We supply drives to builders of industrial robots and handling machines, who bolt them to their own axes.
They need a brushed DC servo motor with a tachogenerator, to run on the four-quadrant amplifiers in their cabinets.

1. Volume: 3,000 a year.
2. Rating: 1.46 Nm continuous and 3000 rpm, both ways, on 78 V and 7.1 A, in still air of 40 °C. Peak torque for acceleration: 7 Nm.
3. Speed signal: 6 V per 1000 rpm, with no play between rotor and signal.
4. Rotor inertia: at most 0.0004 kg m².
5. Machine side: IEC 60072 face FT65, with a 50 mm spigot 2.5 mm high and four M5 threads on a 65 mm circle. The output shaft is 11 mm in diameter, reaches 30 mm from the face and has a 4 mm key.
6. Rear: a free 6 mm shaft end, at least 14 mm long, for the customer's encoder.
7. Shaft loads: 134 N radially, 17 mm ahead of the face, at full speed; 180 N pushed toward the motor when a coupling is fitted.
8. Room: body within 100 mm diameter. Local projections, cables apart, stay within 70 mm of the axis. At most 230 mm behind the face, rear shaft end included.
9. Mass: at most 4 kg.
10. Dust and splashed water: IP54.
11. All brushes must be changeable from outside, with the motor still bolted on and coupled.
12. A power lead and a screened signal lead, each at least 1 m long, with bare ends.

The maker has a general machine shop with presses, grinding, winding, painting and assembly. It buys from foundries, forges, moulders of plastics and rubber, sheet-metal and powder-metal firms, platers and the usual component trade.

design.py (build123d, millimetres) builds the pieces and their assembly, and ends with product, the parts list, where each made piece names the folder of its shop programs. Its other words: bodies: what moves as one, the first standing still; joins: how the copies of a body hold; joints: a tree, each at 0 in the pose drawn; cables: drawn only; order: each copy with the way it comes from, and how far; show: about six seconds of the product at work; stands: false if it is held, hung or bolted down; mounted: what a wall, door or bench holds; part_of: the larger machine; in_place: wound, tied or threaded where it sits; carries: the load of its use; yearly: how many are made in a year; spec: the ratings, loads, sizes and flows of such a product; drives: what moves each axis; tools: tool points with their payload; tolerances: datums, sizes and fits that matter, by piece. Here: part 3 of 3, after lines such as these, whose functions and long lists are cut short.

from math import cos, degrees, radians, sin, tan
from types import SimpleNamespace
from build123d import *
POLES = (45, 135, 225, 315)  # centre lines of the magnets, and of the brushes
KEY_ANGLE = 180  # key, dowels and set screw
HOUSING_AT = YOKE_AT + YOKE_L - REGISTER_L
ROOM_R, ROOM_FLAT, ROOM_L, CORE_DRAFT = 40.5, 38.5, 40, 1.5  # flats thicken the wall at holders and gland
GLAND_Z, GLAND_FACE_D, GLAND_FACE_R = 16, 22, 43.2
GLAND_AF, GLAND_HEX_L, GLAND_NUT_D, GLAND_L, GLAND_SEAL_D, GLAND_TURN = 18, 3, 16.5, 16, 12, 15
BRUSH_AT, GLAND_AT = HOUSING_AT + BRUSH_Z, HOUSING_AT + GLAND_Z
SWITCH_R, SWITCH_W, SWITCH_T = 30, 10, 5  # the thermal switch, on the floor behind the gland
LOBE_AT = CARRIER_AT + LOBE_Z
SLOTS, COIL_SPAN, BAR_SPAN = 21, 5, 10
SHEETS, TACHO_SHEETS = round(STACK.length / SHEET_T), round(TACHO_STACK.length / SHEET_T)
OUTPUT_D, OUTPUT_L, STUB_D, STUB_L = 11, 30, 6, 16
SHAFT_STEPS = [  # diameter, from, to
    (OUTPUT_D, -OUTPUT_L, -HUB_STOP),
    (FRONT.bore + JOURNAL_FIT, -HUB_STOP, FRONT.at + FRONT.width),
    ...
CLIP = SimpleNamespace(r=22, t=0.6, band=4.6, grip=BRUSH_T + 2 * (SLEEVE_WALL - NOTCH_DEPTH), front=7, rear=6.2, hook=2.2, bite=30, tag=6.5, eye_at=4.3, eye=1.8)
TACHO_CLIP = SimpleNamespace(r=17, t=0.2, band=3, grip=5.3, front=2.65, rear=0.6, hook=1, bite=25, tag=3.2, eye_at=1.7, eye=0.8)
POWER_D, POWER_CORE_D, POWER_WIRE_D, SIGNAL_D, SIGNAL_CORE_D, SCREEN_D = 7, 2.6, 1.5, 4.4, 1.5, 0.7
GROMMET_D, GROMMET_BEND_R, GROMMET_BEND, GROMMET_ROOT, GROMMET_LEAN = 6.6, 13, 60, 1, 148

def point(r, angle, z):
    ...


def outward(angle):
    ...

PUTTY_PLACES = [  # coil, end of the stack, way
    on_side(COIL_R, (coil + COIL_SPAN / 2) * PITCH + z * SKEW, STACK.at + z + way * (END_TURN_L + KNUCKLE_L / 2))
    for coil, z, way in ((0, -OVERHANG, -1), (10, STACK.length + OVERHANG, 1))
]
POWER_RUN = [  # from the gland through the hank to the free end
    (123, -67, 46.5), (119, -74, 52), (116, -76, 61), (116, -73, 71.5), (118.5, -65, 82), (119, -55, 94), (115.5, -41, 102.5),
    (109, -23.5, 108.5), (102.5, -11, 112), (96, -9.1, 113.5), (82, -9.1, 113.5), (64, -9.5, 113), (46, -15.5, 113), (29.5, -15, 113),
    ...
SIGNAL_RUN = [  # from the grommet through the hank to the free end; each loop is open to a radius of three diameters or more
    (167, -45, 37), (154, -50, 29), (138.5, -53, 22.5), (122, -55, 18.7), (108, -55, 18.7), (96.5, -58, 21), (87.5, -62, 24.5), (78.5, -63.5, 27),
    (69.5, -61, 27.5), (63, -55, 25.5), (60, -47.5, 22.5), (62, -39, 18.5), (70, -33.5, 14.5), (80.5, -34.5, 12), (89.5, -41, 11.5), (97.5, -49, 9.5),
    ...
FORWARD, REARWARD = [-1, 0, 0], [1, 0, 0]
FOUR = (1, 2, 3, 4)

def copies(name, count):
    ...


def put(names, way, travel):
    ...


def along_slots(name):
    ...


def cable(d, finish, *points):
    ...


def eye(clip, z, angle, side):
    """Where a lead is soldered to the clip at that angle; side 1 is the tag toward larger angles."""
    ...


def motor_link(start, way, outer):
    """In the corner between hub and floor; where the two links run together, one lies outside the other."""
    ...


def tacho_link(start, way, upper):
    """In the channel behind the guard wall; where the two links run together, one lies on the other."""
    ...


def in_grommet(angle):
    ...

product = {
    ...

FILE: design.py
    # Armature rail: 78 V, 7.1 A (34 A peak), from the four-quadrant amplifier in the machine's cabinet, which holds fuse and stop circuit.
    #   The rail is isolated from the mains; the frame is earthed through the bare mounting face.
    #   Heat: 1.46 Nm is the continuous torque at low speed, where copper and brushes lose 48 W: the winding reaches about 150 C in still air of 40 C.
    #   At 3000 rpm iron, brush friction, bearings and V-ring add 24 W: the amplifier then allows 4.7 A (0.95 Nm), or 7.1 A on a flange that draws 0.8 W/K.
    #   Power cable, 2 x 1.5 mm2: red to brush clip 1 and by a link to 3, black to clip 4 and by a link to 2.
    #   Its two white cores, of 0.25 mm2, lead to the thermal switch, which opens the amplifier's stop circuit.
    # Speed signal: 6 V per 1000 rpm, a few mA, from the tachogenerator to that amplifier's speed input.
    #   Signal cable, 2 x 0.25 mm2: red to tacho clip 1 and by a link to 3, blue to clip 4 and by a link to 2; the screen is earthed at the amplifier.
    # Each link is pressed in behind two lugs and bedded there in silicone, which is not drawn
    "cables": [
        cable(POWER_D, "black plastic", *[point(r, 0, GLAND_AT) for r in (36, GLAND_FACE_R, 52, GLAND_FACE_R + GLAND_L)], *POWER_RUN),
        *[cable(POWER_CORE_D, colour, point(36, way * 2.2, GLAND_AT), point(30, way * 3.5, GLAND_AT + 2), point(25.5, way * 9, BRUSH_AT + 4), point(23, way * 20, BRUSH_AT + 9),
                eye(CLIP, BRUSH_AT, way * POLES[0], -way))
          for colour, way in (("red plastic", 1), ("black plastic", -1))],
        *[cable(SIGNAL_CORE_D, "#dcdce0 plastic", point(36, way * 1.2, GLAND_AT + 2), point(32.5, way * 1.6, GLAND_AT + 4), point(30.5, way * 2.5, GLAND_AT + 8.5),
                point(SWITCH_R, way * 3.5, GLAND_AT + 14), point(SWITCH_R, way * 4, HOUSING_AT + ROOM_L - SWITCH_T))
          for way in (1, -1)],
        cable(POWER_CORE_D, "red plastic", *motor_link(POLES[0], 1, False)),
        cable(POWER_CORE_D, "black plastic", *motor_link(POLES[3], -1, True)),
        cable(POWER_CORE_D, "red plastic", (9, -12, 98.5), (5.5, -12, 97.7), (2, -9.5, 96.3), (0.5, -4, 95.5), (2, 4, 95)),
        cable(POWER_CORE_D, "black plastic", (9, -12, 96), (6, -12, 95), (3, -11, 92), (3, -10, 87.5)),
        cable(SIGNAL_CORE_D, "#dcdce0 plastic", (9, -14.1, 98), (5.5, -14.6, 97.6), (2, -16.5, 98), (0, -20, 98.5)),
        cable(SIGNAL_CORE_D, "#dcdce0 plastic", (9, -14.1, 96.4), (5.5, -14.8, 95.2), (2.5, -17, 93.5), (1, -20.5, 92)),
        cable(SCREEN_D, "tin", (0, -20, 98.5), (-0.5, -23.5, 98.6)),
        cable(SCREEN_D, "tin", (1, -20.5, 92), (0.7, -24, 91)),
        cable(SIGNAL_D, "black plastic", point(17, 0, LOBE_AT), point(22, 0, LOBE_AT), *[in_grommet(GROMMET_BEND * k / 3) for k in range(4)], *SIGNAL_RUN),
        *[cable(SIGNAL_CORE_D, colour, point(17, way * 2.6, LOBE_AT), point(15, way * 7, LOBE_AT), point(14.6, way * 16, LOBE_AT + 0.6), point(15.8, way * 26, LOBE_AT + 2),
                eye(TACHO_CLIP, LOBE_AT, way * POLES[0], -way))
          for colour, way in (("red plastic", 1), ("blue plastic", -1))],
        cable(SIGNAL_CORE_D, "red plastic", *tacho_link(POLES[0], 1, False)),
        cable(SIGNAL_CORE_D, "blue plastic", *tacho_link(POLES[3], -1, True)),
        cable(SIGNAL_CORE_D, "red plastic", (98, -63.5, 12.3), (93, -63.5, 14), (84, -63, 16.5), (72.5, -62, 15.5)),
        cable(SIGNAL_CORE_D, "blue plastic", (98, -63.5, 13.8), (93, -63.5, 15.7), (87, -63, 19), (80, -62.5, 20.3), (72.5, -62, 17)),
        cable(SCREEN_D, "tin", (98, -64.8, 13), (94, -65.3, 14.5), (91, -64.5, 19), (86, -63, 22), (80, -62, 23.5), (72, -62, 23.5)),
        cable(SCREEN_D, "tin", (72.5, -62, 15.5), (70, -62, 15.8)),
        cable(SCREEN_D, "tin", (72.5, -62, 17), (71, -63.5, 16)),
        cable(POWER_WIRE_D, "tin", (3, -10, 87.5), (3.5, -12.5, 85.6)),
        cable(POWER_WIRE_D, "tin", (2, 4, 95), (3, 8, 95)),
    ],
    "order": [
        # The sheets are stacked on a mandrel, with a blade in one slot that sets the skew, and baked there.
        *[{"group": group, "steps": [{"put": [f"{name}-1"]}, *[put(sheet, REARWARD, 5) for sheet in copies(name, count)[1:]]]}
          for group, name, count in (("stack", "Rotor lamination", SHEETS), ("tacho stack", "Tacho lamination", TACHO_SHEETS))],
        {"group": "armature", "steps": [
            {"put": ["Shaft-1"]},
            *[put(name, REARWARD, 190) for name in ("@stack", "Stack ring-1", "End insulator-2")],
            put("End insulator-1", FORWARD, 70),
            # The press nest has one finger in a slot and one in a bar's notch, which clock the commutator to the stack.
            put(["Commutator bush-1", "Commutator core-1", *copies("Commutator bar", SLOTS)], REARWARD, 100),
            along_slots("Slot liner"),
            *[{"put": [name], "in_place": "wound"} for name in copies("Rotor coil", SLOTS)],
            along_slots("Slot wedge"),
            {"put": ["Lead band-1"], "in_place": "wound"},
            # After varnishing, the track is skimmed on the shaft's centres to 0.01 of run-out and its undercuts are brushed out; balancing follows.
            *[put(f"Balance putty-{k + 1}", list(place.z_axis.direction), 10) for k, place in enumerate(PUTTY_PLACES)],
            put(["Rear bearing inner-1", "Rear bearing outer-1"], REARWARD, 75),
        ]},
        *[{"group": f"pole {k}", "steps": [{"put": [f"Pole pad-{k}"]}, put(f"Stator magnet-{k}", outward(a + 180), 10)]} for k, a in zip(FOUR, POLES)],
        {"group": "field", "steps": [{"put": ["Yoke-1"]}, *[put(f"@pole {k}", REARWARD, 90) for k in FOUR]]},
        # The brush holders are moulded round their sleeves, not slid on
        *[{"group": f"holder {k}", "steps": [{"put": [f"Brush sleeve-{k}"]}, put(f"Brush holder-{k}", outward(a), 30)]} for k, a in zip(FOUR, POLES)],
        {"group": "rear end", "steps": [
            {"put": ["Brush housing-1"]}, put("Dowel-2", FORWARD, 15), put("Dowel-3", REARWARD, 15),
            put("Thermal switch-1", FORWARD, 50),
            *[put(f"@holder {k}", outward(a), 40) for k, a in zip(FOUR, POLES)],
            put(["Gland body-1", "Gland seal-1", "Gland nut-1"], outward(0), 20),
            put(copies("Brush clip", 4), FORWARD, 35),
            put("Wave washer-1", FORWARD, 50),
        ]},
        *[{"group": f"brush set {k}", "steps": [{"put": [f"Brush-{k}"]}, put(f"Brush spring-{k}", outward(a), 20), put(f"Brush terminal-{k}", outward(a), 10)]} for k, a in zip(FOUR, POLES)],
        {"group": "tacho armature", "steps": [
            {"put": ["Tacho hub-1"]},
            put("@tacho stack", REARWARD, 30),
            {"put": ["Tacho slot coat-1"], "in_place": "poured"},
            put(["Tacho core-1", *copies("Tacho bar", SLOTS)], REARWARD, 30),
            {"put": ["Tacho winding-1"], "in_place": "wound"},  # then varnished, and skimmed on a mandrel in the hub's bore
        ]},
        {"group": "tacho field", "steps": [{"put": ["Tacho ring-1"]}, put("Tacho spacer-1", FORWARD, 30), put(copies("Tacho magnet", 4), FORWARD, 25)]},
        {"group": "carrier", "steps": [
            {"put": ["Tacho carrier-1"]}, *[put(f"Tacho guide-{k}", outward(a), 20) for k, a in zip(FOUR, POLES)],
            put("Grommet-1", outward(0), 10), {"put": ["Cable tie-1"], "in_place": "tied"}, put(copies("Tacho clip", 4), FORWARD, 15),
        ]},
        *[{"group": f"tacho brush set {k}", "steps": [{"put": [f"Tacho brush-{k}"]}, put(f"Tacho spring-{k}", outward(a), 15), put(f"Tacho terminal-{k}", outward(a), 5)]} for k, a in zip(FOUR, POLES)],
        {"put": ["Front shield-1"]},
        put("Dowel-1", REARWARD, 15),
        put(["Front bearing outer-1", "Front bearing inner-1"], FORWARD, 20),
        put("Bore circlip-1", FORWARD, 10),
        put("@armature", REARWARD, 70),
        put("Shaft circlip-1", FORWARD, 35),
        put("Key-1", outward(KEY_ANGLE), 10),
        put(copies("Tie rod", 2), REARWARD, 20),
        # The shaft stands between centres, and the yoke runs down on guide posts over a 0.35 mm polyester sleeve round the stack,
        # which is drawn out rearward once the register is home.
        put("@field", REARWARD, 190),
        put("@rear end", REARWARD, 110),
        put(copies("Tie washer", 2), REARWARD, 10),
        put(copies("Tie nut", 2), REARWARD, 10),
        # Plugs and caps are locked with a dab of varnish, which is not drawn
        *[put(name, outward(a), 45) for k, a in zip(FOUR, POLES) for name in (f"@brush set {k}", f"Brush plug-{k}", f"Brush cover-{k}")],
        put("@tacho armature", REARWARD, 60),
        put("Set screw-1", outward(KEY_ANGLE), 10),
        put("@tacho field", REARWARD, 60),
        put("@carrier", REARWARD, 45),
        put(copies("Tacho post", 2), REARWARD, 20),
        put(copies("Tacho washer", 2), REARWARD, 10),
        put(copies("Tacho screw", 2), REARWARD, 50),
        put("Shaft seal-1", REARWARD, 25),
        *[put(name, outward(a), 25) for k, a in zip(FOUR, POLES) for name in (f"@tacho brush set {k}", f"Tacho cap-{k}")],
        put(["Motor label-1", "Motor label-2", "Tacho label-1"], outward(0), 20),
        # The bands are packing, stretched and looped over the hanks
        *[{"put": [name], "in_place": "wound"} for name in ("Power hank band-1", "Signal hank band-1", "Tie band-1")],
    ],
    "show": [{"move": {"shaft": 180}, "seconds": 1}, {"move": {"shaft": 90}, "seconds": 1}, {"move": {"shaft": 1170}, "seconds": 2.5, "steady": True}, {"move": {"shaft": 720}, "seconds": 1.5}],
    "carries": [{"on": ["Shaft-1"], "newtons": 134}],
    "stands": False,
    "mounted": ["Front shield-1"],
    "part_of": "robot axis",
    # The bearing journals, and the seats of stack ring and commutator, are ground evenly about their drawn sizes.
    "tolerances": {"Shaft": {"features": [{"at": [d / 2, 0, (start + end) / 2], "size": band}
                                          for band, steps in (("js5", (SHAFT_STEPS[1], SHAFT_STEPS[6])), ("js6", SHAFT_STEPS[4:6])) for d, start, end in steps]}},
    "spec": {
        "grams": 3300,  # an estimate: about 2.9 kg of motor, with tachogenerator and leads
        "volts": 78,
        "mates": [["Front shield-1", "PCD 65"]],
        "loads": [{"joint": "shaft", "newton_metres": 7}, {"on": "Shaft-1", "newtons": 180, "way": REARWARD, "at": point(0, 0, -OUTPUT_L)}],
    },
}
